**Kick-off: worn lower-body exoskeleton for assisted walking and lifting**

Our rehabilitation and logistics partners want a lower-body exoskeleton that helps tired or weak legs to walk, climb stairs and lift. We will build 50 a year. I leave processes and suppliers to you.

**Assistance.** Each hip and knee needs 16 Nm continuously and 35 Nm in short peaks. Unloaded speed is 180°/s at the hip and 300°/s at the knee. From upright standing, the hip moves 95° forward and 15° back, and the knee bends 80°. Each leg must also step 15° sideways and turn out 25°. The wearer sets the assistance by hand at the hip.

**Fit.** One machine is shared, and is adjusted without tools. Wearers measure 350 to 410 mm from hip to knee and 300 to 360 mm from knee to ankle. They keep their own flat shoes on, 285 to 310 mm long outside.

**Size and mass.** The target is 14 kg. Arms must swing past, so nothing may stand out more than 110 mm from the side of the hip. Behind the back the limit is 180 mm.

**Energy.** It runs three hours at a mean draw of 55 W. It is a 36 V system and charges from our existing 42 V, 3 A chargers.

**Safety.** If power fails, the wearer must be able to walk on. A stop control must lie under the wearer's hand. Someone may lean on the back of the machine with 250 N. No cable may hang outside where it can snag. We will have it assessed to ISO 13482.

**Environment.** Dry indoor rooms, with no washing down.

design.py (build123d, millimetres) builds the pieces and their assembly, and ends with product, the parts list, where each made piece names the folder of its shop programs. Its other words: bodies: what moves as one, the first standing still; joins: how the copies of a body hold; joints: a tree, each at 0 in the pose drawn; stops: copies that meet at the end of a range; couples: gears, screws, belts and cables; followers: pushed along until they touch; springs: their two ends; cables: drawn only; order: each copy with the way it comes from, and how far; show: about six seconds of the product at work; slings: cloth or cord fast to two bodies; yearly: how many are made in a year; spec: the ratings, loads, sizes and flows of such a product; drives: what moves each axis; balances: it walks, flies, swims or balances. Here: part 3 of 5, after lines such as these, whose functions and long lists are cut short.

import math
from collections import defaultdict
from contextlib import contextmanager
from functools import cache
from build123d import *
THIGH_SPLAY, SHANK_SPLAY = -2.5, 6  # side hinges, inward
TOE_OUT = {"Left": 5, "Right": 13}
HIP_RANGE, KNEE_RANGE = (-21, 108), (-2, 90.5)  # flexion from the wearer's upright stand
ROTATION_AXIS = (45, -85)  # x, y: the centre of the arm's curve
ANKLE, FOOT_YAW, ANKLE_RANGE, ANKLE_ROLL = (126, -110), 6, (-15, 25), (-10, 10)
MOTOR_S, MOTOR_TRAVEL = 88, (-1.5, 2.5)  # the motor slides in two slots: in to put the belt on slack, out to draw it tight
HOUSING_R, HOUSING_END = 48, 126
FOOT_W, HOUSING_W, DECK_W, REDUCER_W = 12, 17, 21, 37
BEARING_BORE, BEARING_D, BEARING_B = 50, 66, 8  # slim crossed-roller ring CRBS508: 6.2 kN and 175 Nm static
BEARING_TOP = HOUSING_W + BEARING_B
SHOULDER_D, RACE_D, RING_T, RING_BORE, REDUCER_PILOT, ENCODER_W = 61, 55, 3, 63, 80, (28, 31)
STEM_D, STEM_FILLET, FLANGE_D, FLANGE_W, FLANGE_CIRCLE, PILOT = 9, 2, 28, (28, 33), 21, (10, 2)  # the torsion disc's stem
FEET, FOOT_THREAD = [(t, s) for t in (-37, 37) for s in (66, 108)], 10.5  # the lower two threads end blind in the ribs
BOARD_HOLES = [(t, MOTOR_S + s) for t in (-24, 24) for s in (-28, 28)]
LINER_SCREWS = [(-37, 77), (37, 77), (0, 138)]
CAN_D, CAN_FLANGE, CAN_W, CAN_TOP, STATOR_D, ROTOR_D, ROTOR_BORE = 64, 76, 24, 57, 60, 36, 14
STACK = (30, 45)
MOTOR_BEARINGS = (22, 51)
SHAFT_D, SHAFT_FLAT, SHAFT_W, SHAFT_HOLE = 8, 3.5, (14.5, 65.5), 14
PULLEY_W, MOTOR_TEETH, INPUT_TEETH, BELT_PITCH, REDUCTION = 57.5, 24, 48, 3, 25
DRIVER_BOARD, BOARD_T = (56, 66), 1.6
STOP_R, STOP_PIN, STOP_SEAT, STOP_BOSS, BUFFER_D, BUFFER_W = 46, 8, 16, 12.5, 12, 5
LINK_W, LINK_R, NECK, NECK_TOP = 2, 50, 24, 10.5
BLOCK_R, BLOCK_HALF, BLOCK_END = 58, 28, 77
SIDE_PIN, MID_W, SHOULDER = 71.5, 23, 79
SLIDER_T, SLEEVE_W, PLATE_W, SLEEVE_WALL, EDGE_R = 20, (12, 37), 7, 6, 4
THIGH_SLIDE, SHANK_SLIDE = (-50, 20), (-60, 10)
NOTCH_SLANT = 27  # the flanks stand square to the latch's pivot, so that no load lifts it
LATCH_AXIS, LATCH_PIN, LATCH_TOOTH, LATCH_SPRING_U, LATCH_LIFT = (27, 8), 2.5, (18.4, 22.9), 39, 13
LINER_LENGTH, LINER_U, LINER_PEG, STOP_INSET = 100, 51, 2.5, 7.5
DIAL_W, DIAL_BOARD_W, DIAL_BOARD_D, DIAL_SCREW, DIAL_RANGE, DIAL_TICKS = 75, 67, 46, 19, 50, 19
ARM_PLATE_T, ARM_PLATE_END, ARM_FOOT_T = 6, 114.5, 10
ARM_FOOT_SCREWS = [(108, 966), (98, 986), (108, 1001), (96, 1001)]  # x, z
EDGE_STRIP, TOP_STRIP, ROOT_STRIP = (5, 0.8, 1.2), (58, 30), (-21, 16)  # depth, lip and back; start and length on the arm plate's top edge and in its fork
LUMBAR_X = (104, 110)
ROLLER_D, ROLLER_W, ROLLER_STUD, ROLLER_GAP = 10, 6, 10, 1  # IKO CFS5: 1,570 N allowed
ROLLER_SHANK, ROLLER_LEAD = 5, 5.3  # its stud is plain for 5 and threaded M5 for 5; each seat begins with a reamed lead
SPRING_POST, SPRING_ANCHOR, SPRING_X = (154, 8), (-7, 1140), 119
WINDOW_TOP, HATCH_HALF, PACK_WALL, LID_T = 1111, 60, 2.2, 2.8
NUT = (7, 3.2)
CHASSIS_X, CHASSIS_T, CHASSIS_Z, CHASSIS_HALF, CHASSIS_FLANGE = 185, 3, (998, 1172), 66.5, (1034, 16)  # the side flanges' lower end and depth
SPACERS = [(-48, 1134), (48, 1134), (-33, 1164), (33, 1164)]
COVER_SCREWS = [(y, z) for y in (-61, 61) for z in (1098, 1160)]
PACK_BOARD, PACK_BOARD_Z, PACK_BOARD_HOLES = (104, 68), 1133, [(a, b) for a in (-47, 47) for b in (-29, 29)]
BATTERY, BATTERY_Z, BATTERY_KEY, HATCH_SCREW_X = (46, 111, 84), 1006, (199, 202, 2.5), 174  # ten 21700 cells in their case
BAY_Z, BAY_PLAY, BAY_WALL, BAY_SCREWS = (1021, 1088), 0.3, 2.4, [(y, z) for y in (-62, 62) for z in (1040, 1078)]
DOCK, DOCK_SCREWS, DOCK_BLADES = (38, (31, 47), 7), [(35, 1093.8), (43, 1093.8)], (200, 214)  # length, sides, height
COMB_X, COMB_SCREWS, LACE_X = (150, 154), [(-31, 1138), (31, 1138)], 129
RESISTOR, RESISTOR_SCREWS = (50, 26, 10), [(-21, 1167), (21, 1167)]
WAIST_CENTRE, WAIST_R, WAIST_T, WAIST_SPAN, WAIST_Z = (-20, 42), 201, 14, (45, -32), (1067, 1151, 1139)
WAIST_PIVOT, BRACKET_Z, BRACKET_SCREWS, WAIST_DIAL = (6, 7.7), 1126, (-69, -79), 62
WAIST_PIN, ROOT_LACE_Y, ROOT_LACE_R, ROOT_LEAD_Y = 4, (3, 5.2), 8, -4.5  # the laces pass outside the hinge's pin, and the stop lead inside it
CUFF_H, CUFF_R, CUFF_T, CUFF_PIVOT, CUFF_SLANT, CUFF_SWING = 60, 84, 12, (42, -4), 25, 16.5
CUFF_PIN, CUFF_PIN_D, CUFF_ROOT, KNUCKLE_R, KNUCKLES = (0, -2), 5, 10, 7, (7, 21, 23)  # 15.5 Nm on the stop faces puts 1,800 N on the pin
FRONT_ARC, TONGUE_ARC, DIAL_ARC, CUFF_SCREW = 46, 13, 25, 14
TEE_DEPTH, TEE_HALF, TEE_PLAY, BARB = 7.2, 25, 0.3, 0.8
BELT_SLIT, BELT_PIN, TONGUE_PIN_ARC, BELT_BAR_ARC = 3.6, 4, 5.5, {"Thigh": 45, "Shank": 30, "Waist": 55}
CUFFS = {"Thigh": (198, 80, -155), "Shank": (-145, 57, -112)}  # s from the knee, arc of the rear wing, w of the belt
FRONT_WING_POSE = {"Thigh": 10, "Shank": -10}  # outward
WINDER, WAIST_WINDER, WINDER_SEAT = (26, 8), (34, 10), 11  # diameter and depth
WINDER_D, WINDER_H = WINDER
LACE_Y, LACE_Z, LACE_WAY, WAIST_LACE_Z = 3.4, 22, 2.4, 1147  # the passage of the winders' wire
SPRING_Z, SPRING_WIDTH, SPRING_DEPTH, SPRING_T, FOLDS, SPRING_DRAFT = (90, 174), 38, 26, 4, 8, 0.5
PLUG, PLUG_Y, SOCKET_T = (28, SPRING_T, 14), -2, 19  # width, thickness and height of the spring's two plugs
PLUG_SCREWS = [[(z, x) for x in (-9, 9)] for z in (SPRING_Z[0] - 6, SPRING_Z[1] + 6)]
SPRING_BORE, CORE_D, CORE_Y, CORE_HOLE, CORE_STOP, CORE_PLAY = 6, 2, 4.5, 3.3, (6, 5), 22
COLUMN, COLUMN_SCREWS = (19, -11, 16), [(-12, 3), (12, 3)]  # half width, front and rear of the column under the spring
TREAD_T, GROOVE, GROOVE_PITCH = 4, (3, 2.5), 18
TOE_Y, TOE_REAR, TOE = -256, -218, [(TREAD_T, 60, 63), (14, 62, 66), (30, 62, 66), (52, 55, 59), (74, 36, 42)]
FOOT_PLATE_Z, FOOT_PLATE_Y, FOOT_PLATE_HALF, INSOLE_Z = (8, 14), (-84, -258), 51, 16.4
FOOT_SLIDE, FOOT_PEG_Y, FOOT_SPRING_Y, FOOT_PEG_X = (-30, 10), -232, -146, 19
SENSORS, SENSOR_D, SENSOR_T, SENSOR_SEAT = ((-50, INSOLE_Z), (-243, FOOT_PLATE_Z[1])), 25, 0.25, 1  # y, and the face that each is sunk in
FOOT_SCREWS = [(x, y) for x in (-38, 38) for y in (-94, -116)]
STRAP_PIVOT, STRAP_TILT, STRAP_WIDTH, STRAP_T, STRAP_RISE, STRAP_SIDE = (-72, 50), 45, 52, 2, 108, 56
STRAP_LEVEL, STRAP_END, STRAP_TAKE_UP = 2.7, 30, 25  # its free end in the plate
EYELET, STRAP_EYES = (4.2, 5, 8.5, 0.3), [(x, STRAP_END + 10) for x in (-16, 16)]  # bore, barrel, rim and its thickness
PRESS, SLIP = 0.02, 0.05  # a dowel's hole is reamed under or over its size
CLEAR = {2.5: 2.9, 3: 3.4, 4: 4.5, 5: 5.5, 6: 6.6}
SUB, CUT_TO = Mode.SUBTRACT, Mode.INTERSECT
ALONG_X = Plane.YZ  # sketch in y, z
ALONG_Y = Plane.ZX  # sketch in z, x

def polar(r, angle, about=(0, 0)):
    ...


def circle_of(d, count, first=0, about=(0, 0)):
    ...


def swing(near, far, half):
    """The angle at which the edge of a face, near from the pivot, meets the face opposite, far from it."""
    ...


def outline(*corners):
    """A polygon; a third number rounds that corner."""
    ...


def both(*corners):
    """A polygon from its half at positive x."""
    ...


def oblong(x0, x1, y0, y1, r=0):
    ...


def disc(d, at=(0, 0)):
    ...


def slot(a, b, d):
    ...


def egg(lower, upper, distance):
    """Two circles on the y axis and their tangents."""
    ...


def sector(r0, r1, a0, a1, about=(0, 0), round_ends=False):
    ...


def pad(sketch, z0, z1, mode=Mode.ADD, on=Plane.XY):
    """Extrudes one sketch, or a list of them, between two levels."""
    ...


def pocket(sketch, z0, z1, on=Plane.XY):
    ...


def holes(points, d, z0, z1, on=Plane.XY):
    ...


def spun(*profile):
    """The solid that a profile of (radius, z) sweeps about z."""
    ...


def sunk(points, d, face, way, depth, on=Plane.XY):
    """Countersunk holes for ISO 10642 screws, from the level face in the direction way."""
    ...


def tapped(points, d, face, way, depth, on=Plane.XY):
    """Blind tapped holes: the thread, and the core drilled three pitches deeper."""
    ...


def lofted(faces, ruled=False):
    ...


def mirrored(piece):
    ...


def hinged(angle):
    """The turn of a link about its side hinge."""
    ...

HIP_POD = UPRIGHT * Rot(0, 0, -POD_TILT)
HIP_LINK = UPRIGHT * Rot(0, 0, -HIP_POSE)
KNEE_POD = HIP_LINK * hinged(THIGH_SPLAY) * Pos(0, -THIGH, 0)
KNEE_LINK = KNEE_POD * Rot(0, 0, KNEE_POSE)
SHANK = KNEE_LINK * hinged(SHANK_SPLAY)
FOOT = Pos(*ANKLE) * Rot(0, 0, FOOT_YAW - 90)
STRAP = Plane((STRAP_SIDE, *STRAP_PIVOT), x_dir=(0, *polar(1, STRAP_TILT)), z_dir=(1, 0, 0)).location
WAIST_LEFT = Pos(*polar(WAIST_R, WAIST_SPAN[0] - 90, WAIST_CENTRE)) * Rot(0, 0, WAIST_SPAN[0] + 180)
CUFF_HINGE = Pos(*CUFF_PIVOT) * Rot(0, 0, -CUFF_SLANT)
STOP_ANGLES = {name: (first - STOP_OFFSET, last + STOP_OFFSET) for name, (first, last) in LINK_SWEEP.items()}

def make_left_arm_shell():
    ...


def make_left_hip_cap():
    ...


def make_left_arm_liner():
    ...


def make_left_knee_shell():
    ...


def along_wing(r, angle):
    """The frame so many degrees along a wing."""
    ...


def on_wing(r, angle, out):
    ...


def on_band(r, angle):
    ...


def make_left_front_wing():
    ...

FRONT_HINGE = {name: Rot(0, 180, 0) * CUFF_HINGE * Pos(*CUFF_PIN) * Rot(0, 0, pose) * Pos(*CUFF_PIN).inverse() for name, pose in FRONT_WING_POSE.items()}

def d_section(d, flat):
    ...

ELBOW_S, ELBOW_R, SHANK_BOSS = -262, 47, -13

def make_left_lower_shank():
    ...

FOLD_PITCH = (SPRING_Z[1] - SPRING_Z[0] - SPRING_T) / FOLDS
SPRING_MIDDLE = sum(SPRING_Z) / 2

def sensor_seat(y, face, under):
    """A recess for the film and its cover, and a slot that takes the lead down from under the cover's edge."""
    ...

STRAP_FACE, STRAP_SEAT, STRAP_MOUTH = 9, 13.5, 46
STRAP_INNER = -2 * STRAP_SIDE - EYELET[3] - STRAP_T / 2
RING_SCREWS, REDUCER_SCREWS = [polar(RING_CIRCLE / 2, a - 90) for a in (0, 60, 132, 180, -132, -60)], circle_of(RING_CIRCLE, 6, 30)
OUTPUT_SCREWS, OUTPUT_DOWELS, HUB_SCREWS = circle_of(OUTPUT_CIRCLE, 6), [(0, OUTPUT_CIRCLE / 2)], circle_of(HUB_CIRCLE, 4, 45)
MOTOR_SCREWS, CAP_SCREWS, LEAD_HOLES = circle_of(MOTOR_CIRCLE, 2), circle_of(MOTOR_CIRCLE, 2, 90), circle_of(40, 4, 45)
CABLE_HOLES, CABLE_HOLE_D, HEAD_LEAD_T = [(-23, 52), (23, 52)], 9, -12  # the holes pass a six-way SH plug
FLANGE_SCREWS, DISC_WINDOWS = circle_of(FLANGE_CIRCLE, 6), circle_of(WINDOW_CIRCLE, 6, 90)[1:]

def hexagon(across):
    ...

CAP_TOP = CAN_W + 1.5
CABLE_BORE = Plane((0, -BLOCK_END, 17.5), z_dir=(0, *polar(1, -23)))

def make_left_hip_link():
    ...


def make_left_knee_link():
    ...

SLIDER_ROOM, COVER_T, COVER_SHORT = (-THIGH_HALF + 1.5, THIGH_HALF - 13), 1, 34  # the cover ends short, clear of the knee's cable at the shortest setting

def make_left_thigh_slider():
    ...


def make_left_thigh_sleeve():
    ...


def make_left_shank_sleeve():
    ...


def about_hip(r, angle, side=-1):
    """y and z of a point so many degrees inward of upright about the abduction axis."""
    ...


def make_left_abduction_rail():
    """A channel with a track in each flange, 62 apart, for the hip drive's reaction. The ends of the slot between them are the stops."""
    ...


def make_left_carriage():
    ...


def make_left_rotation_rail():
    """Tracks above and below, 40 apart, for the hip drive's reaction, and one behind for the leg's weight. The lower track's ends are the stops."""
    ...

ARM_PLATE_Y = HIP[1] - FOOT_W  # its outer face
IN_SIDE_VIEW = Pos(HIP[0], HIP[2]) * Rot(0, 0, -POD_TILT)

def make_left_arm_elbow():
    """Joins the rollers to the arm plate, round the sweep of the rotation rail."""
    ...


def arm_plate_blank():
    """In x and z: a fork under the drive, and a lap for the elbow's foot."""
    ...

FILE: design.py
def in_side_view(points):
    return [tuple((IN_SIDE_VIEW * Pos(*p)).position)[:2] for p in points]


@cache
def make_left_arm_plate():
    side, inner = Plane.XZ, -ARM_PLATE_Y - ARM_PLATE_T
    with BuildPart() as part:
        pad(arm_plate_blank(), inner, -ARM_PLATE_Y, on=side)
        holes(in_side_view(FEET), CLEAR[4], 150, 180, side)
        holes(in_side_view(LINER_SCREWS), 3, 150, 180, side)
        sunk(ARM_FOOT_SCREWS, 5, inner, 1, ARM_PLATE_T, side)
    return part.part


BRACKET_FOOT = Plane(WAIST_LEFT.inverse() * ALONG_X.location)


@cache
def make_wing_bracket():
    """Built in the frame of the left hinge, z from its middle."""
    foot = lambda x, y, r=0: (*tuple((WAIST_LEFT.inverse() * Pos(LUMBAR_X[1] + x, y)).position)[:2], r)
    half, stop = WAIST_T / 2, -WAIST_PIVOT[1]
    with BuildPart() as part:
        pad(outline(foot(0, -64), foot(0, -85, 1), foot(8, -85, 3.2), (stop, -half), (stop, half - 1), (stop - 5, half - 1), foot(13, -83, 6), foot(13, -64, 3)), -14, 14)
        pad(outline((stop, half - 1.5), (stop, half + 1.5, 1), (stop - 5, half + 1.5, 2), (stop - 5, half - 1.5)), BRACKET_Z - WAIST_Z[1], WAIST_Z[1] - BRACKET_Z)  # the strip beside the wing's root
        pad(outline((stop, -3.5), (3.5, -3.5, 3.5), (3.5, 3.5, 3.5), (stop, 3.5)), -12, 12)
        holes([(0, 0)], WAIST_PIN + SLIP, -12, 12)
        tapped([(y, 0) for y in BRACKET_SCREWS], 4, LUMBAR_X[1], 1, 7.5, BRACKET_FOOT)
    return part.part


CHASSIS_BEND_R, CHASSIS_FOOT = 3, 12
PACK_BOARD_POSTS = [(y, PACK_BOARD_Z + z) for y, z in PACK_BOARD_HOLES]
CHASSIS_WINDOWS = [(-50, 50, 1030, 1084), (-38, 38, 1118, 1158)]


def chassis_web():
    low, top = CHASSIS_Z
    web = both((CHASSIS_FOOT, low + CHASSIS_BEND_R + CHASSIS_T), (CHASSIS_FOOT, low + 12, 3), (CHASSIS_HALF, BAY_Z[0] + 6, 5), (CHASSIS_HALF, top))
    return web - [oblong(*w, 6) for w in CHASSIS_WINDOWS]


@cache
def make_pack_chassis():
    x0, x1, r, t, low = CHASSIS_X, CHASSIS_X + CHASSIS_T, CHASSIS_BEND_R, CHASSIS_T, CHASSIS_Z[0]
    with BuildPart() as part:
        pad(chassis_web(), x0, x1, on=ALONG_X)
        pad(outline((low + r + t, x1), (low, x1, r + t), (low, HATCH_SCREW_X - 6), (low + t, HATCH_SCREW_X - 6), (low + t, x0, r), (low + r + t, x0)), -CHASSIS_FOOT, CHASSIS_FOOT, on=ALONG_Y)
        flange = ((x0, CHASSIS_HALF), (x0, CHASSIS_HALF + r + t, r + t), (x0 + CHASSIS_FLANGE[1], CHASSIS_HALF + r + t), (x0 + CHASSIS_FLANGE[1], CHASSIS_HALF + r), (x1, CHASSIS_HALF + r, r), (x1, CHASSIS_HALF))
        pad([outline(*[(x, way * y, *bend) for x, y, *bend in flange]) for way in (-1, 1)], CHASSIS_FLANGE[0], CHASSIS_Z[1])  # these carry a lean on the pack up to the spacers
        holes(SPACERS, CLEAR[4], x0, x1, ALONG_X)
        holes(COVER_SCREWS + DOCK_SCREWS + BAY_SCREWS, CLEAR[3], x0, x1, ALONG_X)
        holes(PACK_BOARD_POSTS, 4.2, x0, x1, ALONG_X)
        holes([(HATCH_SCREW_X, 0)], 4.2, low, low + t)
    return part.part


def battery_plan(grow=0):
    x = CHASSIS_X + CHASSIS_T + 0.1
    return oblong(x - grow, x + BATTERY[0] + grow, -BATTERY[1] / 2 - grow, BATTERY[1] / 2 + grow, 9 + grow)


def battery_key(grow=0):
    return oblong(BATTERY_KEY[0] - grow, BATTERY_KEY[1] + grow, BATTERY[1] / 2 - 1, BATTERY[1] / 2 + BATTERY_KEY[2] + grow)


@cache
def make_battery_bay():
    """Two guides with rear lips and a flared mouth. Only the right one passes the battery's key. Two leaves snap under the battery, and a pull of 40 N frees it."""
    (low, top), x, side = BAY_Z, CHASSIS_X + CHASSIS_T, BATTERY[1] / 2 + BAY_PLAY
    leaf, barb = (x + 18, x + 36), BATTERY[1] / 2 - BARB
    with BuildPart() as part:
        pad([battery_plan(BAY_PLAY + BAY_WALL), battery_key(BAY_PLAY + BAY_WALL)], low, top)
        pad([oblong(y - math.copysign(6, y), y + math.copysign(4.5, y), z - 4.5, z + 4.5) for y, z in BAY_SCREWS], x, x + 9, on=ALONG_X)
        pocket([battery_plan(BAY_PLAY), battery_key(BAY_PLAY), oblong(x - 5, x, -70, 70)], low, top)
        add(lofted([battery_plan(BAY_PLAY + k).moved(Pos(0, 0, z)) for k, z in ((1.5, low), (0, low + 6))], ruled=True), mode=SUB)
        pocket(oblong(x - 5, x + 60, -44, 44), low, top - 22)
        pocket(oblong(x - 5, x + 20, -50, 50), low, top)
        pocket([oblong(leaf[0] - 1, leaf[1] + 1, way * 50, way * 62) for way in (-1, 1)], low, low + 7)
        for way in (-1, 1):
            corners = ((side, low + 8), (side, BATTERY_Z + 1.35), (barb, BATTERY_Z + 0.25), (barb, BATTERY_Z - 0.5), (side + 1.2, BATTERY_Z - 5), (side + BAY_WALL, BATTERY_Z - 5), (side + BAY_WALL, low + 8))
            pad(outline(*[(way * y, z) for y, z in corners]), *leaf, on=ALONG_X)
        holes(BAY_SCREWS, 4, x, x + 8, ALONG_X)
    return part.part


@cache
def make_foot_plate():
    (low, top), (rear, front) = FOOT_PLATE_Z, FOOT_PLATE_Y
    with BuildPart() as part:
        pad(oblong(-FOOT_PLATE_HALF, FOOT_PLATE_HALF, front, rear, 3) - [disc(40, (way * 64, front - 2)) for way in (-1, 1)], low, top)
        pocket([oblong(way * 26, way * 47, y0, y1, 5.2) for way in (-1, 1) for y0, y1 in ((-180, -124), (-238, -184))] + [oblong(-30, 30, -120, -88, 5.2)], low, top - 1.5)
        pocket([oblong(way * 4, way * 12.5, -222, -124, 3.2) for way in (-1, 1)], low, top - 1.5)
        pocket(slot(*[(-FOOT_PEG_X, FOOT_PEG_Y + u + math.copysign(0.2, -u)) for u in (-FOOT_SLIDE[0], -FOOT_SLIDE[1])], 3.4), low, top - 1.5)
        pocket(slot((FOOT_PEG_X, FOOT_SPRING_Y + 3), (FOOT_PEG_X, FOOT_PEG_Y - FOOT_SLIDE[1] - 3), 8.4), low, top - 1.5)
        pocket(slot((0, rear + 5), (0, SENSORS[1][0] + SENSOR_D / 2 + 4), 3.2), low, top - 1.5)  # the front sensor's lead
        sensor_seat(*SENSORS[1], low)
        holes([(FOOT_PEG_X, FOOT_SPRING_Y)], 3 - PRESS, low, top)
        holes(FOOT_SCREWS, 3, low, top)
    return part.part


# --- Boards, bare
DRIVER_PLUGS = {"bus": (0, 33), "motor": (0, -33), "head": (24, -19.4), "spare": (-24, -20.2), "thermistor": (-24, -12)}  # where each plug meets its socket
POWER_PLUGS = {"Left hip": (-24, 17), "Left knee": (-8, 17), "Right hip": (24, 17), "Right knee": (8, 17), "battery": (52, -10), "link": (-52, 0),
               "Stop button": (28, -4), "Power button": (10, -4), "Charge socket": (-10, -4), "Brake resistor": (-28, -4)}
DIAL_PLUG = (21, 0)


@cache
def make_cable_comb():
    """Shields the waist belt's lace from wing to wing, and grips the four bus cables 30 in front of their sockets."""
    seats = [(y, PACK_BOARD_Z + z) for name, (y, z) in POWER_PLUGS.items() if name.endswith(("hip", "knee"))]
    x, z, level = LUMBAR_X[1], WAIST_LACE_Z, seats[0][1]
    with BuildPart() as part:
        pad(oblong(LACE_X - 3, LACE_X + 3, -86, 86, 1), z - 3, z + 3)
        for y, up in COMB_SCREWS:
            pad(oblong(y - 4, y + 4, up - 4, z + 3, 1), x, x + 5, on=ALONG_X)
            pad(oblong(x, COMB_X[1], y - 2, y + 2), z - 3, z + 3)
        pad(oblong(-33, 33, level - 6, level + 6, 2), *COMB_X, on=ALONG_X)
        pocket(oblong(LACE_X - 1.5, LACE_X + 1.5, -90, 90), z - 1.5, z + 1.5)
        pocket([oblong(LACE_X - 1, LACE_X + 1, y - 6, y + 6) for y in (-66, -48, -14, 14, 48, 66)], z, z + 3)  # these let the powder out
        holes(COMB_SCREWS, CLEAR[3], x, x + 5, ALONG_X)
        holes(seats, 4, *COMB_X, ALONG_X)
        pocket([oblong(y - 1.6, y + 1.6, level, level + 8) for y, _ in seats], *COMB_X, ALONG_X)
    return part.part


def board(shape, points, d, thickness=BOARD_T):
    with BuildPart() as part:
        pad(shape, 0, thickness)
        holes(points, d, 0, thickness)
    return part.part


@cache
def make_driver_board():
    pegs = [disc(3, p) for p in ((-2.35, 28.4), (2.35, 28.4), (0, -28.4))]  # of the two power sockets
    return board(oblong(-DRIVER_BOARD[0] / 2, DRIVER_BOARD[0] / 2, -DRIVER_BOARD[1] / 2, DRIVER_BOARD[1] / 2) - pegs, [(t, s - MOTOR_S) for t, s in BOARD_HOLES], 2.7)


@cache
def make_power_board():
    return board(oblong(-PACK_BOARD[0] / 2, PACK_BOARD[0] / 2, -PACK_BOARD[1] / 2, PACK_BOARD[1] / 2), PACK_BOARD_HOLES, 3.2)


@cache
def make_main_board():
    return board(oblong(-PACK_BOARD[0] / 2, PACK_BOARD[0] / 2, -PACK_BOARD[1] / 2, PACK_BOARD[1] / 2), PACK_BOARD_HOLES, 3.2)


@cache
def make_dial_board():
    return board(disc(DIAL_BOARD_D), [(0, -DIAL_SCREW), (0, DIAL_SCREW)], 2.4, 1)


# --- Springs
POST_NECK, RETURN_WIRE, FOOT_WIRE = 0.7, 1.8, 0.5
RETURN_HOOK, FOOT_HOOK = (4 * POST_NECK + RETURN_WIRE) / 2, (3 * POST_NECK + FOOT_WIRE) / 2  # how far a loop reaches past its post's axis
LATCH_SPRING, FOOT_SPRING = (5, 0.5, 8), (4, FOOT_WIRE, FOOT_SPRING_Y - FOOT_PEG_Y + 2 * FOOT_HOOK)  # outer, wire, fitted length
RETURN_SPRING = (12.5, RETURN_WIRE, round(math.dist(SPRING_ANCHOR, about_hip(*SPRING_POST)) + 2 * RETURN_HOOK, 1))


def ring(outer, bore, z0, z1):
    with BuildPart() as part:
        pad(disc(outer) - disc(bore) if bore else disc(outer), z0, z1)
    return part.part


def looped_coil(outer, wire, length):
    r = (outer - wire) / 2
    with BuildPart() as part:
        pad(disc(outer) - disc(outer - 2 * wire), 1.7 * r, length - 1.7 * r)
        pad([disc(outer, (z, 0)) - disc(outer - 2 * wire, (z, 0)) for z in (r, length - r)], -wire / 2, wire / 2, on=ALONG_Y)
        pad(disc(2 * outer), 0, length, CUT_TO)
    return part.part


@cache
def make_latch_spring():
    outer, wire, length = LATCH_SPRING
    return ring(outer, outer - 2 * wire, 0, length)


@cache
def make_return_spring():
    return looped_coil(*RETURN_SPRING)


@cache
def make_foot_spring():
    return looped_coil(*FOOT_SPRING)


# --- Bought parts
@cache
def make_bearing_inner_ring():
    return ring(57.9, BEARING_BORE, HOUSING_W, BEARING_TOP)


@cache
def make_bearing_outer_ring():
    return ring(BEARING_D, 58, HOUSING_W, BEARING_TOP)


@cache
def make_motor_bearing_inner_ring():
    return ring(10.6, 8, 0, 5)


@cache
def make_motor_bearing_outer_ring():
    return ring(16, 10.7, 0, 5)


@cache
def make_roller_stud():
    """Stands on z = 0."""
    top, shank = ROLLER_GAP + ROLLER_W, ROLLER_SHANK / 2 - 0.01
    with BuildPart() as part:
        add(spun((0, -ROLLER_STUD), (2, -ROLLER_STUD), (2.5, 0.5 - ROLLER_STUD), (2.5, -ROLLER_STUD / 2), (shank, -ROLLER_STUD / 2), (shank, 0), (3.85, 0), (3.85, ROLLER_GAP - 0.05), (3.2, ROLLER_GAP - 0.05), (3.2, top + 0.05), (3.85, top + 0.05), (3.85, top + 1), (0, top + 1)))
        pocket(hexagon(3), top - 1.5, top + 1)
    return part.part


@cache
def make_roller_ring():
    return ring(ROLLER_D, 6.5, ROLLER_GAP, ROLLER_GAP + ROLLER_W)


@cache
def make_reducer_case():
    w = REDUCER_W
    with BuildPart() as part:
        add(spun((FLANGE_D / 2 + 0.05, w), (37, w), (37, w - 1.5), (REDUCER_PILOT / 2 - 0.02, w - 1.5), (REDUCER_PILOT / 2 - 0.02, w), (HOUSING_R, w), (HOUSING_R, w + 3), (34, w + 3), (34, w + 17), (31, w + 19.5), (4.05, w + 19.5), (4.05, w + 8), (FLANGE_D / 2 + 0.05, w + 8)))
        holes(REDUCER_SCREWS, CLEAR[3], w, w + 3)
    return part.part


@cache
def make_reducer_output():
    face = FLANGE_W[1]
    with BuildPart() as part:
        pad(disc(FLANGE_D), face, REDUCER_W + 7.9)
        holes([(0, 0)], PILOT[0], face, face + PILOT[1] + 1)
        holes(FLANGE_SCREWS, 4, face, face + 9)
    return part.part


@cache
def make_reducer_input():
    with BuildPart() as part:
        pad(disc(SHAFT_D), REDUCER_W + 8.1, SHAFT_W[1])
        pocket(oblong(-5, 5, SHAFT_FLAT, 5), PULLEY_W, SHAFT_W[1])
    return part.part


@cache
def make_stator():
    with BuildPart() as part:
        pad(disc(STATOR_D) - disc(ROTOR_D + 1), *STACK)
        pad([sector(20, 28, a - 12, a + 12) for a in range(0, 360, 30)], STACK[0] - 3.5, STACK[1] + 3.5)
    return part.part


@cache
def make_rotor():
    return ring(ROTOR_D, ROTOR_BORE, *STACK)


def tip_radius(teeth):
    return teeth * BELT_PITCH / 2 / math.pi - 0.38


def pulley(teeth, flange):
    r = tip_radius(teeth)
    with BuildPart() as part:
        pad(disc(2 * r) - [disc(1.9, p) for p in circle_of(2 * r - 0.6, teeth)], PULLEY_W + 0.7, SHAFT_W[1] - 0.7)
        for w in (PULLEY_W, SHAFT_W[1] - 0.7):
            pad(disc(2 * (r + flange)), w, w + 0.7)
        pocket(d_section(SHAFT_D + 0.04, SHAFT_FLAT + 0.02), PULLEY_W, SHAFT_W[1])
    return part.part


@cache
def make_motor_pulley():
    return pulley(MOTOR_TEETH, 1.75)


@cache
def make_input_pulley():
    return pulley(INPUT_TEETH, -1.4)  # without flanges, so that the belt can be changed


@cache
def make_toothed_belt():
    a, b = tip_radius(INPUT_TEETH), tip_radius(MOTOR_TEETH)
    with BuildPart() as part:
        pad(egg(a + 1.3, b + 1.3, MOTOR_S) - egg(a, b, MOTOR_S), PULLEY_W + 1, SHAFT_W[1] - 1)
    return part.part


@cache
def make_joint_encoder_ring():
    return ring(RACE_D, 47, *ENCODER_W)


@cache
def make_spring_encoder_ring():
    return ring(33, FLANGE_D + 0.1, *ENCODER_W)


@cache
def make_encoder_read_head():
    return ring(62, FLANGE_D + 1, ENCODER_W[1] + 0.7, REDUCER_W)


@cache
def make_encoder_magnet():
    return ring(6, 0, 0, 2.5)


@cache
def make_dial_magnet():
    return ring(4, 0, 0, 2)


@cache
def make_stop_buffer():
    return ring(BUFFER_D, STOP_PIN + 0.04, BUFFER_W, HOUSING_W - RING_T)


def winder_case(d, h):
    with BuildPart() as part:
        add(spun((0, -h), (d / 2, -h), (d / 2, 0), (4.05, 0), (4.05, -1.2), (d / 2 - 2, -1.2), (d / 2 - 2, 1.2 - h), (0, 1.2 - h)))
    return part.part


def winder_spool(d, h):
    with BuildPart() as part:
        pad(disc(d - 4.2), 1.3 - h, -1.3)
        pad(disc(8), -1.3, 0.4)
        pad(d_section(8, 3), 0.4, 9)
    return part.part


@cache
def make_winder_case():
    return winder_case(*WINDER)

@cache
def make_winder_spool():
    return winder_spool(*WINDER)


@cache
def make_waist_winder_case():
    return winder_case(*WAIST_WINDER)


@cache
def make_waist_winder_spool():
    return winder_spool(*WAIST_WINDER)


BATTERY_TOP = BATTERY_Z + BATTERY[2]


def dock_blades(play):
    middle = sum(DOCK[1]) / 2
    return [oblong(x - 0.5 - play, x + 0.5 + play, middle - 4 - play, middle + 4 + play) for x in DOCK_BLADES]


@cache
def make_battery():
    with BuildPart() as part:
        pad(battery_plan(), BATTERY_Z, BATTERY_TOP)
        chamfer(part.edges().group_by(Axis.Z)[-1] + part.edges().group_by(Axis.Z)[0], 1.1)
        pocket(outline((BATTERY_Z, 229), (BATTERY_Z + 9, 235), (BATTERY_Z, 235)), -60, 60, ALONG_Y)
        pad(battery_key(), BATTERY_Z + 10, BATTERY_TOP - 1.5)
        pad(oblong(-18, 18, BATTERY_Z - 8, BATTERY_Z + 4, 3), 205, 208, on=ALONG_X)  # pull tab
        pocket(dock_blades(0.3), BATTERY_TOP - 10, BATTERY_TOP)
    return part.part


@cache
def make_battery_dock():
    x, (length, sides, height) = CHASSIS_X + CHASSIS_T, DOCK
    with BuildPart() as part:
        pad(oblong(x, x + length, *sides), BATTERY_TOP + 0.3, BATTERY_TOP + 0.3 + height)
        pad(dock_blades(0), BATTERY_TOP - 8, BATTERY_TOP + 1)
        holes(DOCK_SCREWS, 3, x, x + 8, ALONG_X)
    return part.part


def panel_button():
    with BuildPart() as part:
        add(spun((0, -22), (6, -22), (6, -16), (8, -16), (8, -0.6), (9, -0.6), (9, 0.2), (7, 0.6), (6.8, 0), (6.5, 0.8), (0, 1.2)))
    return part.part


@cache
def make_stop_button():
    with BuildPart() as part:
        add(spun((0, -19.5), (7.5, -19.5), (7.5, -16), (8, -16), (8, 0), (10, 0), (10, 4), (7, 4), (7, 11), (15, 11), (15, 17, 2.5), (6, 20.5, 20), (0, 20.5)))
    return part.part


@cache
def make_charge_socket():
    with BuildPart() as part:
        add(panel_button())
        pocket(disc(11) - disc(10.2), 0, 2)  # the rim of its cap
    return part.part


@cache
def make_brake_resistor():
    (length, width, height), x, z = RESISTOR, LUMBAR_X[1], RESISTOR_SCREWS[0][1]
    with BuildPart() as part:
        pad(oblong(-length / 2, length / 2, z - width / 2, z + width / 2, 2), x, x + 2, on=ALONG_X)
        pad(oblong(8 - length / 2, length / 2 - 8, z - width / 2, z + width / 2), x, x + height, on=ALONG_X)
        holes(RESISTOR_SCREWS, CLEAR[3], x, x + 2, ALONG_X)
    return part.part


CUT_OUT_TAB, CUT_OUT_END = 0.5, -16.5


@cache
def make_thermal_cut_out():
    """Its tab lies on z = 0, under one of the brake resistor's screws."""
    with BuildPart() as part:
        pad([disc(7), oblong(-3.5, 3.5, CUT_OUT_END, 0)], 0, CUT_OUT_TAB)
        pad(oblong(-3.5, 3.5, CUT_OUT_END, -3.5, 1), 0, 4)
        holes([(0, 0)], 3.2, 0, CUT_OUT_TAB)
    return part.part


@cache
def make_power_button():
    return panel_button()


@cache
def make_button_nut():
    with BuildPart() as part:
        pad(hexagon(19) - disc(16), -LID_T - 3, -LID_T)
    return part.part


@cache
def make_pack_spacer():
    with BuildPart() as part:
        pad(hexagon(8), 0, CHASSIS_X - LUMBAR_X[1])
        holes([(0, 0)], 4, 0, 10)
        holes([(0, 0)], 4, CHASSIS_X - LUMBAR_X[1] - 10, CHASSIS_X - LUMBAR_X[1])
    return part.part


BOARD_SPACER = 18


@cache
def make_board_spacer():
    with BuildPart() as part:
        pad(hexagon(5), 0, BOARD_SPACER)
        pad(disc(3), -6, 0)
        holes([(0, 0)], 3, BOARD_SPACER - 7, BOARD_SPACER)
    return part.part


@cache
def make_sole_sensor():
    return ring(SENSOR_D, 0, 0, SENSOR_T)


@cache
def make_core_stop():
    return ring(CORE_STOP[0], CORE_D, 0, CORE_STOP[1])


@cache
def make_eyelet():
    """As it is set, about the strap's middle."""
    (bore, barrel, rim), face = [d / 2 for d in EYELET[:3]], STRAP_T / 2
    half = [(barrel, face), (rim, face), (rim, face + EYELET[3]), (bore, face + EYELET[3])]
    with BuildPart() as part:
        add(spun(*half, *[(r, -z) for r, z in half[::-1]]))
    return part.part


@cache
def make_clinch_standoff():
    return ring(4.2, 3, 0, 8)


@cache
def make_clinch_nut():
    with BuildPart() as part:
        add(spun((1.5, -0.9), (2.1, -0.9), (2.1, 0), (3.15, 0), (3.15, 1.5), (1.5, 1.5)))
    return part.part


@cache
def make_nut():
    across, height = NUT
    with BuildPart() as part:
        add(spun((2, 0), (across / 2, 0), (4.2, 0.55), (4.2, height - 0.55), (across / 2, height), (2, height)))
        pad(hexagon(across), 0, height, CUT_TO)
    return part.part


@cache
def make_dial_clip():
    with BuildPart() as part:
        pad(disc(12) - disc(6) - oblong(2, 7, -2.6, 2.6), 0, 0.7)
    return part.part


@cache
def make_dial_wave_spring():
    return ring(16, 8.4, 0, 0.5)


@cache
def make_grommet(d, length):
    return ring(d, d - 1.2, 0, length)


@cache
def make_edge_strip(length):
    """A U with a round back, which sits on the arm plate's edge at x = 0."""
    (depth, lip, back), half = EDGE_STRIP, ARM_PLATE_T / 2
    with BuildPart() as part:
        pad(outline((depth, -half - lip), (depth, half + lip), (-back, half + lip, back), (-back, -half - lip, back)), 0, length)
        pocket(oblong(0, depth, -half, half), 0, length)
    return part.part


@cache
def make_insert(d, length):
    return ring(d + 1, d, -length, 0)


@cache
def make_pin(d, length):
    with BuildPart() as part:
        add(spun((0, 0), (0.4 * d, 0), (d / 2, 0.1 * d), (d / 2, length - 0.1 * d), (0.4 * d, length), (0, length)))
    return part.part


def make_hardened_pin(d, length):
    return make_pin(d, length)


@cache
def make_pull_pin(d, length):
    with BuildPart() as part:
        add(make_pin(d, length))
        holes([(0, 0)], 2.5, 0, 6)  # the puller's thread
    return part.part


@cache
def make_spring_post(d, length):
    r, neck = d / 2, (length - 1.2 * d, length - 0.3 * d)
    with BuildPart() as part:
        add(spun((0, 0), (0.8 * r, 0), (r, 0.2 * r), (r, neck[0]), (POST_NECK * r, neck[0]), (POST_NECK * r, neck[1]), (r, neck[1]), (r, length), (0, length)))
    return part.part


def screw(d, length, head, key, top):
    with BuildPart() as part:
        add(spun((0, -length), (0.38 * d, -length), (d / 2, 0.12 * d - length), *head, (0, top)))
        pocket(hexagon(key), top - 0.45 * d, top)
    return part.part


@cache
def make_cap_screw(d, length):
    r = {2.5: 2.25, 3: 2.75, 4: 3.5}[d]
    return screw(d, length, [(d / 2, 0), (r, 0), (r, 0.9 * d), (r - 0.1 * d, d)], d - 0.5, d)


@cache
def make_button_screw(d, length):
    return screw(d, length, [(d / 2, 0), (0.95 * d, 0), (0.95 * d, 0.1 * d), (0.72 * d, 0.38 * d), (0.42 * d, 0.55 * d)], 0.63 * d, 0.55 * d)


@cache
def make_countersunk_screw(d, length):
    return screw(d, length, [(d / 2, -0.62 * d), (1.12 * d, 0)], 0.63 * d, 0)


@cache
def make_dial_board_screw():
    return screw(2.2, 6.5, [(1.1, 0), (2.1, 0), (2.1, 1), (1.4, 1.8)], 1.5, 1.8)


# --- The right-hand pieces
@cache
def make_right_arm_shell():
    return mirrored(make_left_arm_shell())


@cache
def make_right_hip_cap():
    return mirrored(make_left_hip_cap())


@cache
def make_right_arm_liner():
    return mirrored(make_left_arm_liner())


@cache
def make_right_knee_shell():
    return mirrored(make_left_knee_shell())


@cache
def make_right_front_wing():
    return mirrored(make_left_front_wing())


@cache
def make_right_lower_shank():
    return mirrored(make_left_lower_shank())


@cache
def make_right_hip_link():
    return mirrored(make_left_hip_link())


@cache
def make_right_knee_link():
    return mirrored(make_left_knee_link())


@cache
def make_right_thigh_slider():
    return mirrored(make_left_thigh_slider())


@cache
def make_right_thigh_sleeve():
    return mirrored(make_left_thigh_sleeve())


@cache
def make_right_shank_sleeve():
    return mirrored(make_left_shank_sleeve())


@cache
def make_right_carriage():
    return mirrored(make_left_carriage())


@cache
def make_right_abduction_rail():
    return mirrored(make_left_abduction_rail())


@cache
def make_right_arm_elbow():
    return mirrored(make_left_arm_elbow())


@cache
def make_right_rotation_rail():
    return mirrored(make_left_rotation_rail())


@cache
def make_right_arm_plate():
    return mirrored(make_left_arm_plate())


# --- Where each copy stands, on which body, and in what order it is put in
# Inserts are melted into their bosses
places, bodies, order = defaultdict(list), defaultdict(list, pelvis=[]), []
joins, joints, stops, couples, followers, drives, springs, slings, cables = ([] for _ in range(9))
open_steps, OTHER = [order], {"Left": "right", "Right": "left"}
UP, DOWN, REARWARD, FORWARD = (0, 0, 1), (0, 0, -1), (1, 0, 0), (-1, 0, 0)


class Site:
    """A frame on one body. All is laid out for the left leg; the right one is its mirror image."""

    def __init__(self, side, frame, body):
        self.side, self.frame, self.body = side, frame, body

    def at(self, place=Location(), body=None):
        return Site(self.side, self.frame * place, f"{self.side.lower()} {body}" if body else self.body)

    def point(self, *p):
        x, y, z = (self.frame * Pos(*p)).position
        return [round(v, 4) for v in (x, -y if self.side == "Right" else y, z)]

    def way(self, *v):
        return [round((b - a) / 100, 6) for a, b in zip(self.point(0, 0, 0), self.point(*(100 * k for k in v)))]

    def axis(self, *v):
        return [-k if self.side == "Right" else k for k in self.way(*v)]

    def location(self, flip=0):
        """On the right, a piece is turned over about its own plane of symmetry, across its axis flip."""
        sign = lambda k: -1 if self.side == "Right" and flip == k else 1
        return Plane(self.point(0, 0, 0), x_dir=self.way(sign(0), 0, 0), z_dir=self.way(0, 0, sign(2))).location

    def place(self, name, at=Location(), flip=0):
        name = name.replace("~", self.side + " ")
        places[name].append(self.at(at).location(flip))
        bodies[self.body].append(copy := f"{name}-{len(places[name])}")
        return copy

    def step(self, copies, way=UP, travel=40, **words):
        open_steps[-1].append({"put": list(copies), **({"from": self.way(*way), "travel": travel} if open_steps[-1] and way else {}), **words})

    def put(self, name, at=Location(), way=UP, travel=40, flip=0, to=None, by="glue", **words):
        copies = [self.place(name, p, flip) for p in (at if isinstance(at, list) else [at])]
        self.step(copies, way, travel, **words)
        joins.extend([copy, to, by] for copy in copies if to)
        return copies if isinstance(at, list) else copies[0]

    def drive_in(self, name, points, level, way, on=Plane.XY, travel=None, lock="thread lock", **words):
        """Screws or inserts that bear at that level and point along way. Beside polycarbonate a screw has a nylon patch."""
        spots = [on.location * Pos(*p, level) * Rot(90 + 90 * way, 0, 0) for p in points]
        return self.put(name + f", {lock}" * ("screw" in name), spots, tuple(on.z_dir * -way), travel or float(name.rpartition("x")[2]) + 2, **words)

    def pins(self, name, points, level, way, to, on=Plane.XY, travel=None, by="press"):
        """Dowels put in from the side way; level is their lower end."""
        return self.put(name, [on.location * Pos(*p, level) for p in points], tuple(on.z_dir * way), travel or float(name.rpartition("x")[2]) + 4, to=to, by=by)

    @contextmanager
    def group(self, name, way=UP, travel=60, **words):
        name, steps = f"{self.side.lower()} {name}".strip(), []
        open_steps.append(steps)
        yield
        open_steps.pop()
        order.append({"group": name, "steps": steps})
        self.step(["@" + name], way, travel, **words)

    def joint(self, name, kind, on, at, axis, span=None, between=None, **words):
        name = f"{self.side.lower()} {name}".strip()
        joints.append({"name": name, "type": kind, "on": on.body, "moves": self.body, "at": self.point(*at), "axis": (self.way if kind == "slide" else self.axis)(*axis), **({"range": span} if span else {}), **words})
        stops.extend({"joint": name, "at": end, "between": between} for end in span or () if between)
        return name


def fit_winder(seat, name, holder, kind="Winder"):
    dial = seat.at(body=name)
    case, spool = seat.place(f"{kind} case"), dial.place(f"{kind} spool")
    seat.step([case, spool], UP, 12)
    joins.append([case, holder, "glue"])
    dial.put("Winder knob", travel=12, to=spool)
    dial.joint(name, "hinge", seat, (0, 0, 0), UP, holds_by=[spool, case])


def fit_drive(pod_site, link_site, name, way=UP):
    """Motor, belt, reducer and output bearing in their housing."""
    motor, rotor, reducer_in = pod_site.at(Pos(0, MOTOR_S)), pod_site.at(Pos(0, MOTOR_S), f"{name} rotor"), pod_site.at(body=f"{name} reducer input")
    with pod_site.group(f"{name} drive", way, 80):
        housing = pod_site.put("Drive housing")
        pod_site.put("Grommet 9x4", [Pos(*p, HOUSING_W) for p in CABLE_HOLES], DOWN, 6, to=housing)
        with pod_site.group(f"{name} hub", DOWN, 30):
            hub = link_site.put("Output hub")
            link_site.pins("Pin 4x12", OUTPUT_DOWELS, HOUSING_W - 13, -1, hub)  # pressed while the bare hub lies on the anvil
            pod_site.put("Bearing clamp ring", travel=14)
            inner, outer = link_site.place("Bearing inner ring"), pod_site.place("Bearing outer ring")
            pod_site.step([inner, outer], UP, 16)
            hub_ring = link_site.put("Hub ring", travel=10)
            link_site.drive_in("Countersunk screw M3x8", HUB_SCREWS, BEARING_TOP + RING_T, -1)
            link_site.put("Joint encoder ring", travel=10, to=hub_ring)
        pod_site.drive_in("Cap screw M3x8", RING_SCREWS, HOUSING_W - RING_T, 1)
        stop_spots = [polar(STOP_R, a - 90) for a in STOP_ANGLES[name]]
        for pin, spot in zip(pod_site.pins("Hardened pin 8x28", stop_spots, BUFFER_W, -1, housing), stop_spots):
            pod_site.put("Stop buffer", Pos(*spot), DOWN, 12, to=pin)
        with pod_site.group(f"{name} reducer", UP, 35):
            case, shaft_in = pod_site.place("Reducer case"), reducer_in.place("Reducer input")
            output = link_site.place("Reducer output")  # leads the link by the torsion disc's twist
            pod_site.step([case, output, shaft_in])
            pod_site.put("Encoder read head", way=DOWN, to=case)
        pod_site.drive_in("Cap screw M3x8", REDUCER_SCREWS, REDUCER_W + 3, -1)
        with pod_site.group(f"{name} motor", UP, 50):
            can = motor.put("Motor can")
            stator = motor.put("Stator", way=DOWN, to=can)
            with pod_site.group(f"{name} rotor", DOWN, 50):
                shaft = rotor.put("Motor shaft")
                magnets = rotor.put("Rotor", to=shaft)
                for w, side in zip(MOTOR_BEARINGS, (DOWN, UP)):
                    rings = [rotor.place("Motor bearing inner ring", Pos(0, 0, w)), motor.place("Motor bearing outer ring", Pos(0, 0, w))]
                    motor.step(rings, side, 18)
                    joins.append([rings[0], shaft, "press"])
                rotor.put("Encoder magnet", Pos(0, 0, SHAFT_W[0]), DOWN, 6, to=shaft)
            end_cap = motor.put("Motor end cap", way=DOWN, travel=16)
            motor.put("Grommet 12x4", [Pos(*p, CAP_TOP - 4) for p in LEAD_HOLES[2:]], DOWN, 6, to=end_cap)
            motor.drive_in("Countersunk screw M3x8", CAP_SCREWS, DECK_W, 1)
        motor.drive_in("Cap screw M3x12", MOTOR_SCREWS, HOUSING_W, 1)
        wheel = reducer_in.put("Input pulley", travel=12, to=shaft_in)
        pinion = rotor.put("Motor pulley", travel=12, to=shaft)
        toothed = pod_site.put("Toothed belt", way=None, in_place="wound")  # slipped on, then tensioned by the motor's slots
        motor.put("Driver board", Pos(0, 0, FOOT_W) * Rot(0, 180, 0), DOWN, 12)
        pod_site.drive_in("Cap screw M2.5x8", BOARD_HOLES, FOOT_W - BOARD_T, 1)
    axis = DOWN if name == "hip" else UP
    joint = link_site.joint(name, "hinge", pod_site, (0, 0, MID_W), axis, list(HIP_RANGE if name == "hip" else KNEE_RANGE), lifted=True)
    geared = reducer_in.joint(f"{name} reducer input", "hinge", pod_site, (0, 0, PULLEY_W), axis)
    couples.append({"follows": geared, "drive": joint, "ratio": REDUCTION, "between": [shaft_in, output], "unit": True})
    couples.append({"follows": rotor.joint(f"{name} rotor", "hinge", pod_site, (0, 0, STACK[0]), axis), "drive": geared, "between": [pinion, wheel], "belt": toothed})
    drives.append({"joint": joint, "by": [stator, magnets], "rated": 18, "peak": 40, "speed": 200 if name == "hip" else 340, "brake": False})


def fit_link(site, name):
    with site.group(f"{name} spring", DOWN, 36):
        spring = site.put("Torsion disc")
        site.put("Spring encoder ring", travel=10, to=spring)
    site.drive_in("Cap screw M4x12", FLANGE_SCREWS, FLANGE_W[0], 1, travel=36)
    arm = site.put(f"~{name} link", way=DOWN, travel=36)
    site.drive_in("Countersunk screw M5x14", OUTPUT_SCREWS, LINK_W, 1)
    site.at(CABLE_BORE.location).put("Grommet 6x4", Pos(0, 0, 14), DOWN, 22, to=arm)
    return arm


def fit_side_hinge(link_site, site, name, arm, hung, pose, half):
    link_site.pins("Pull pin 5x50", [(-SIDE_PIN, MID_W)], -BLOCK_HALF, -1, arm, ALONG_X)
    near, far = BLOCK_END - SIDE_PIN, SHOULDER - SIDE_PIN
    inward = math.degrees(math.acos(near / math.hypot(far, half)) - math.atan2(half, far))
    site.joint(f"{name} side hinge", "hinge", link_site, (0, -SIDE_PIN, MID_W), REARWARD, [round(-swing(near, far, SLIDER_T / 2) - pose, 1), round(inward - pose, 1)], [hung, arm], holds_by="load", lifted=True,
               after={f"{OTHER[site.side]} abduction": 14})


def fit_sleeve(site, name, half, mouth, way, inner_site, inner_name, plate_holes):
    """A sleeve with its liners, its sliding member, its latch and its plate."""
    channel = site.put(f"~{name.lower()} sleeve")
    site.put("Slide liner", [Plane((side * half, mouth + way * LINER_U, MID_W), x_dir=DOWN, z_dir=(side, 0, 0)).location for side in (-1, 1)], DOWN, 30, flip=1)
    if name == "Thigh":
        with site.group("thigh slider", (0, -way, 0), 80):
            member = inner_site.put(inner_name)
            inner_site.put("Slider cover", Pos(0, 0, MID_W - SLIDER_T / 2) if site.side == "Left" else Pos(sum(SLIDER_ROOM) + 4, 0, MID_W - SLIDER_T / 2), DOWN, 6, to=member)
    else:
        with site.group("lower shank", (0, -way, 0), 60):
            member = inner_site.put(inner_name)
            inner_site.at(SHANK.inverse() * FOOT).drive_in("Insert M3x5", PLUG_SCREWS[1], PLUG_INSERT_Y, 1, ALONG_Y, 22, to=member, by="press")
    edge = site.at(Plane((half, mouth, MID_W), x_dir=(0, 0, -way), z_dir=REARWARD).location)
    rocker = edge.at(body=f"{name.lower()} latch")
    coil_copy = edge.put("Latch spring", Pos(0, LATCH_SPRING_U, 2.5), travel=14)
    latch = rocker.put("Length latch", way=None, path=[[round(2.2 * k, 3) for k in edge.way(0, *polar(1, 90 + NOTCH_SLANT))], [round(16 * k, 3) for k in edge.way(*UP)]])
    site.pins("Pin 2.5x14", [(half + LATCH_AXIS[1], mouth + way * LATCH_AXIS[0])], MID_W - 7, 1, channel)
    springs.append({"copy": coil_copy, "from": [site.body, edge.point(0, LATCH_SPRING_U, 2.5)], "to": [rocker.body, edge.point(0, LATCH_SPRING_U, 2.5 + LATCH_SPRING[2])]})
    lever = rocker.joint(f"{name.lower()} latch", "hinge", site, (0, *LATCH_AXIS), FORWARD, [0, LATCH_LIFT])
    screws, _, stop, _ = plate_holes
    plate = site.put(f"{name} plate", way=DOWN, travel=12)
    site.drive_in("Countersunk screw M2.5x8", screws, PLATE_W, 1)
    pin, = site.pins("Pin 3x8", stop[1:], PLATE_W, -1, plate)
    fixed, moving, travel = (inner_site, site, THIGH_SLIDE) if name == "Thigh" else (site, inner_site, SHANK_SLIDE)
    moving.joint(f"{name.lower()} slide", "slide", fixed, (0, mouth, MID_W), (0, -1, 0), list(travel), [pin, member], holds_by=[latch, member], lifted=True)
    followers.append({"joint": lever, "between": [latch, member], "toward": -1})
    return channel, member


def fit_belt(name, site, end, wing, store, flip=0):
    """The belt's tongue snaps into the end of a wing; its other end slides in a store, on a bar that the winder's two laces draw by its ends."""
    tongue = end.put("Belt tongue", way=DOWN, travel=64, flip=2, to=wing, by="snap")
    webbing = Site(site.side, site.frame, store.body).put(name, way=None, flip=flip, in_place="threaded")
    pin, = end.pins("Hardened pin 4x55", [on_band(CUFF_R, TONGUE_PIN_ARC)], -27.5, 1, tongue, travel=62, by="glue")
    store.put("Belt bar", way=UP if store.side == "Left" else DOWN, travel=66, to=webbing)
    joins.append([webbing, pin, "glue"])
    slings.append([webbing, store.body, end.body])


def cuff_site(site, name):
    return site.at(Plane((0, CUFFS[name][0], 0), x_dir=REARWARD, z_dir=(0, -1, 0)).location)


def fit_cuff(site, name):
    cuff, low = cuff_site(site, name), name.lower()
    centre = cuff.put("Cuff centre", way=(0, -1, 0), travel=12, flip=2)
    cuff.drive_in("Countersunk screw M4x12", [(0, -CUFF_SCREW), (0, CUFF_SCREW)], PLATE_W - 7, 1, ALONG_Y)
    rear, front = cuff.at(CUFF_HINGE, f"{low} rear wing"), cuff.at(FRONT_HINGE[name], f"{low} front wing")
    wings = []
    for wing, piece, label, pose in ((rear, f"{name} rear wing", "rear", 0), (front, "~front wing", "front", FRONT_WING_POSE[name])):
        wings.append(wing.put(piece, way=(*polar(1, -pose), 0), travel=14, flip=2 * (label == "rear")))
        Site(wing.side, wing.frame, cuff.body).pins("Hardened pin 5x60", [CUFF_PIN], -CUFF_H / 2, (1 if label == "rear" else -1) * (1 if name == "Shank" else -1), centre, travel=62, by="glue")
        wing.joint(f"{low} {label} wing", "hinge", cuff, (*CUFF_PIN, 0), UP, [-CUFF_SWING - pose, CUFF_SWING - pose], holds_by="load")
    fit_winder(front.at(on_wing(CUFF_R, DIAL_ARC, WINDER_SEAT)), f"{low} dial", wings[1])
    for wing, piece, shell, arc in ((rear, f"{name} pad", wings[0], CUFFS[name][1]), (front, "Front pad", wings[1], FRONT_ARC)):
        wing.put(piece, way=(*polar(-1, 90 - arc / 2), 0), travel=10, flip=2, to=shell)
    fit_belt(f"{name} belt", cuff, front.at(along_wing(CUFF_R, FRONT_ARC)), wings[1], rear.at(along_wing(CUFF_R, BELT_BAR_ARC[name])), flip=2)


def fit_sensor(sole, y, face, seat):
    film = sole.put("Sole sensor", Pos(0, y, face - SENSOR_SEAT), to=seat)
    sole.put("Sensor cover", Pos(0, y, face - SENSOR_SEAT + SENSOR_T), to=film)


CORE_ENDS = SPRING_Z[0] - SOCKET_T - CORE_PLAY - CORE_STOP[1], SPRING_Z[1] + SOCKET_T + CORE_STOP[1]
PLUG_INSERT_Y = PLUG_Y + PLUG[1] / 2 + 0.2

def fit_overshoe(shank_site, heel):
    sole = Site("Left", heel.location(), heel.body)
    toe = Site("Left", sole.frame, f"{heel.side.lower()} toe")
    ankle, upper = heel.at(body="ankle"), heel.at(body="lower shank")
    upper.put("Core stop", Pos(0, CORE_Y, CORE_ENDS[1] - CORE_STOP[1]), way=None, in_place="threaded")
    spring = ankle.put("Ankle spring", way=DOWN, travel=18)
    springs.append({"copy": spring, "from": [upper.body, upper.point(0, 0, SPRING_Z[1])], "to": [heel.body, heel.point(0, 0, SPRING_Z[0])]})
    upper.drive_in("Countersunk screw M3x20", PLUG_SCREWS[1], SHANK_BOSS, 1, ALONG_Y, 26)
    with heel.group("overshoe", DOWN, 20):
        plate = sole.put("Foot plate")
        sole.put("Spring post 3x6", Pos(FOOT_PEG_X, FOOT_SPRING_Y, FOOT_PLATE_Z[1]) * Rot(180, 0, 0), DOWN, 10, to=plate, by="press")
        ends = [(FOOT_PEG_X, y, FOOT_PLATE_Z[0] + 2.3) for y in (FOOT_SPRING_Y + FOOT_HOOK, FOOT_PEG_Y - FOOT_HOOK)]
        coil_copy = sole.put("Foot spring", Pos(*ends[0]) * Rot(90, 0, 0), DOWN, 10)
        springs.append({"copy": coil_copy, "from": [sole.body, sole.point(*ends[0])], "to": [toe.body, sole.point(*ends[1])]})
        fit_sensor(sole, *SENSORS[1], plate)
        front = toe.put("Toe sole", way=(0, -1, 0), travel=45)
        peg, = toe.pins("Pin 3x8", [(-FOOT_PEG_X, FOOT_PEG_Y)], TREAD_T + 0.2, -1, front, by="glue")
        toe.pins("Spring post 3x8", [(FOOT_PEG_X, FOOT_PEG_Y)], TREAD_T + 0.2, -1, front, by="glue")
        back = sole.put("Heel sole", way=(0, 1, 0), travel=48)
        sole.drive_in("Countersunk screw M3x10", FOOT_SCREWS, TREAD_T, 1)
        fit_sensor(sole, *SENSORS[0], back)
        toe.put("Toe cap", travel=60, to=front)
        with heel.group("heel cup", UP, 60):
            cup = sole.put("Heel cup")
            sole.drive_in("Insert M4x6", COLUMN_SCREWS, INSOLE_Z, 1, to=cup, by="press")
            sole.drive_in("Insert M3x5", PLUG_SCREWS[0], PLUG_INSERT_Y, 1, ALONG_Y, 22, to=cup, by="press")
            for way in (-1, 1):
                heel.drive_in("Insert M4x6", [STRAP_PIVOT], way * STRAP_SIDE, -way, ALONG_X, to=cup, by="press")
        joins.append([cup, back, "glue"])
        sole.drive_in("Countersunk screw M4x20", COLUMN_SCREWS, TREAD_T, 1)
        for site, part, name in ((sole, back, "Heel"), (toe, front, "Toe")):
            site.put(f"{name} tread", way=DOWN, travel=8, to=part)
        strap = heel.at(STRAP)
        mount = strap.put("Strap plate", travel=12)
        strap.drive_in("Countersunk screw M4x10", [(0, 0)], STRAP_SEAT - WINDER_H, -1, travel=22, lock="nylon patch")
        with strap.group("instep strap", (0, 1, 0), 110):  # its free end slides in the plate, drawn by the winder's laces
            band = strap.put("Instep strap")
            strap.put("Eyelet", [Pos(0, 0, STRAP_INNER), *[Pos(*p, STRAP_LEVEL) for p in STRAP_EYES]], UP, 6, to=band, by="stake")
        strap.drive_in("Button screw M4x8", [(0, 0)], STRAP_INNER - STRAP_T / 2 - EYELET[3], 1)
        fit_winder(strap.at(Pos(0, 0, STRAP_SEAT)), "instep dial", mount)
    heel.put("Core stop", Pos(0, CORE_Y, CORE_ENDS[0]), way=None, in_place="threaded")
    heel.drive_in("Countersunk screw M3x20", PLUG_SCREWS[0], COLUMN[1], 1, ALONG_Y)
    # The spring bends along its whole height, both ways at once, and gives along it
    ankle.joint("ankle roll", "hinge", shank_site, (0, 0, SPRING_MIDDLE + 2 * FOLD_PITCH), (0, 1, 0), list(ANKLE_ROLL), flexes=spring, lifted=True)
    heel.joint("ankle", "hinge", ankle, (0, 0, SPRING_MIDDLE - FOLD_PITCH), REARWARD, list(ANKLE_RANGE), flexes=spring, lifted=True)
    heel.at(body="toe").joint("foot slide", "slide", heel, (0, TOE_REAR, FOOT_PLATE_Z[0]), (0, -1, 0), list(FOOT_SLIDE), [peg, plate], holds_by="load")


def leg_sites(side):
    root = Site(side, Location(), "pelvis")
    arm = root.at(Pos(*ROTATION_AXIS) * Rot(0, 0, TOE_OUT[side]) * Pos(*ROTATION_AXIS).inverse(), "arm")
    return {"root": root, "carriage": root.at(body="carriage"), "arm": arm, "hip": arm.at(HIP_POD), "hip link": arm.at(HIP_LINK, "hip link"), "slider": arm.at(HIP_LINK * hinged(THIGH_SPLAY), "thigh slider"),
            "knee": arm.at(KNEE_POD, "thigh"), "knee link": arm.at(KNEE_LINK, "knee link"), "shank": arm.at(SHANK, "shank"), "lower": arm.at(SHANK, "lower shank"), "heel": arm.at(FOOT, "heel")}


def fit_roller(site, seat, name):
    """A cam follower, screwed into its seat. Gives the ring."""
    fixed = site.at(seat.location)
    turning = fixed.at(body=name)
    stud, tyre = fixed.place("Roller stud"), turning.place("Roller ring")
    fixed.step([stud, tyre], UP, 24)
    turning.joint(name, "hinge", fixed, (0, 0, ROLLER_GAP + ROLLER_W / 2), UP)
    return tyre
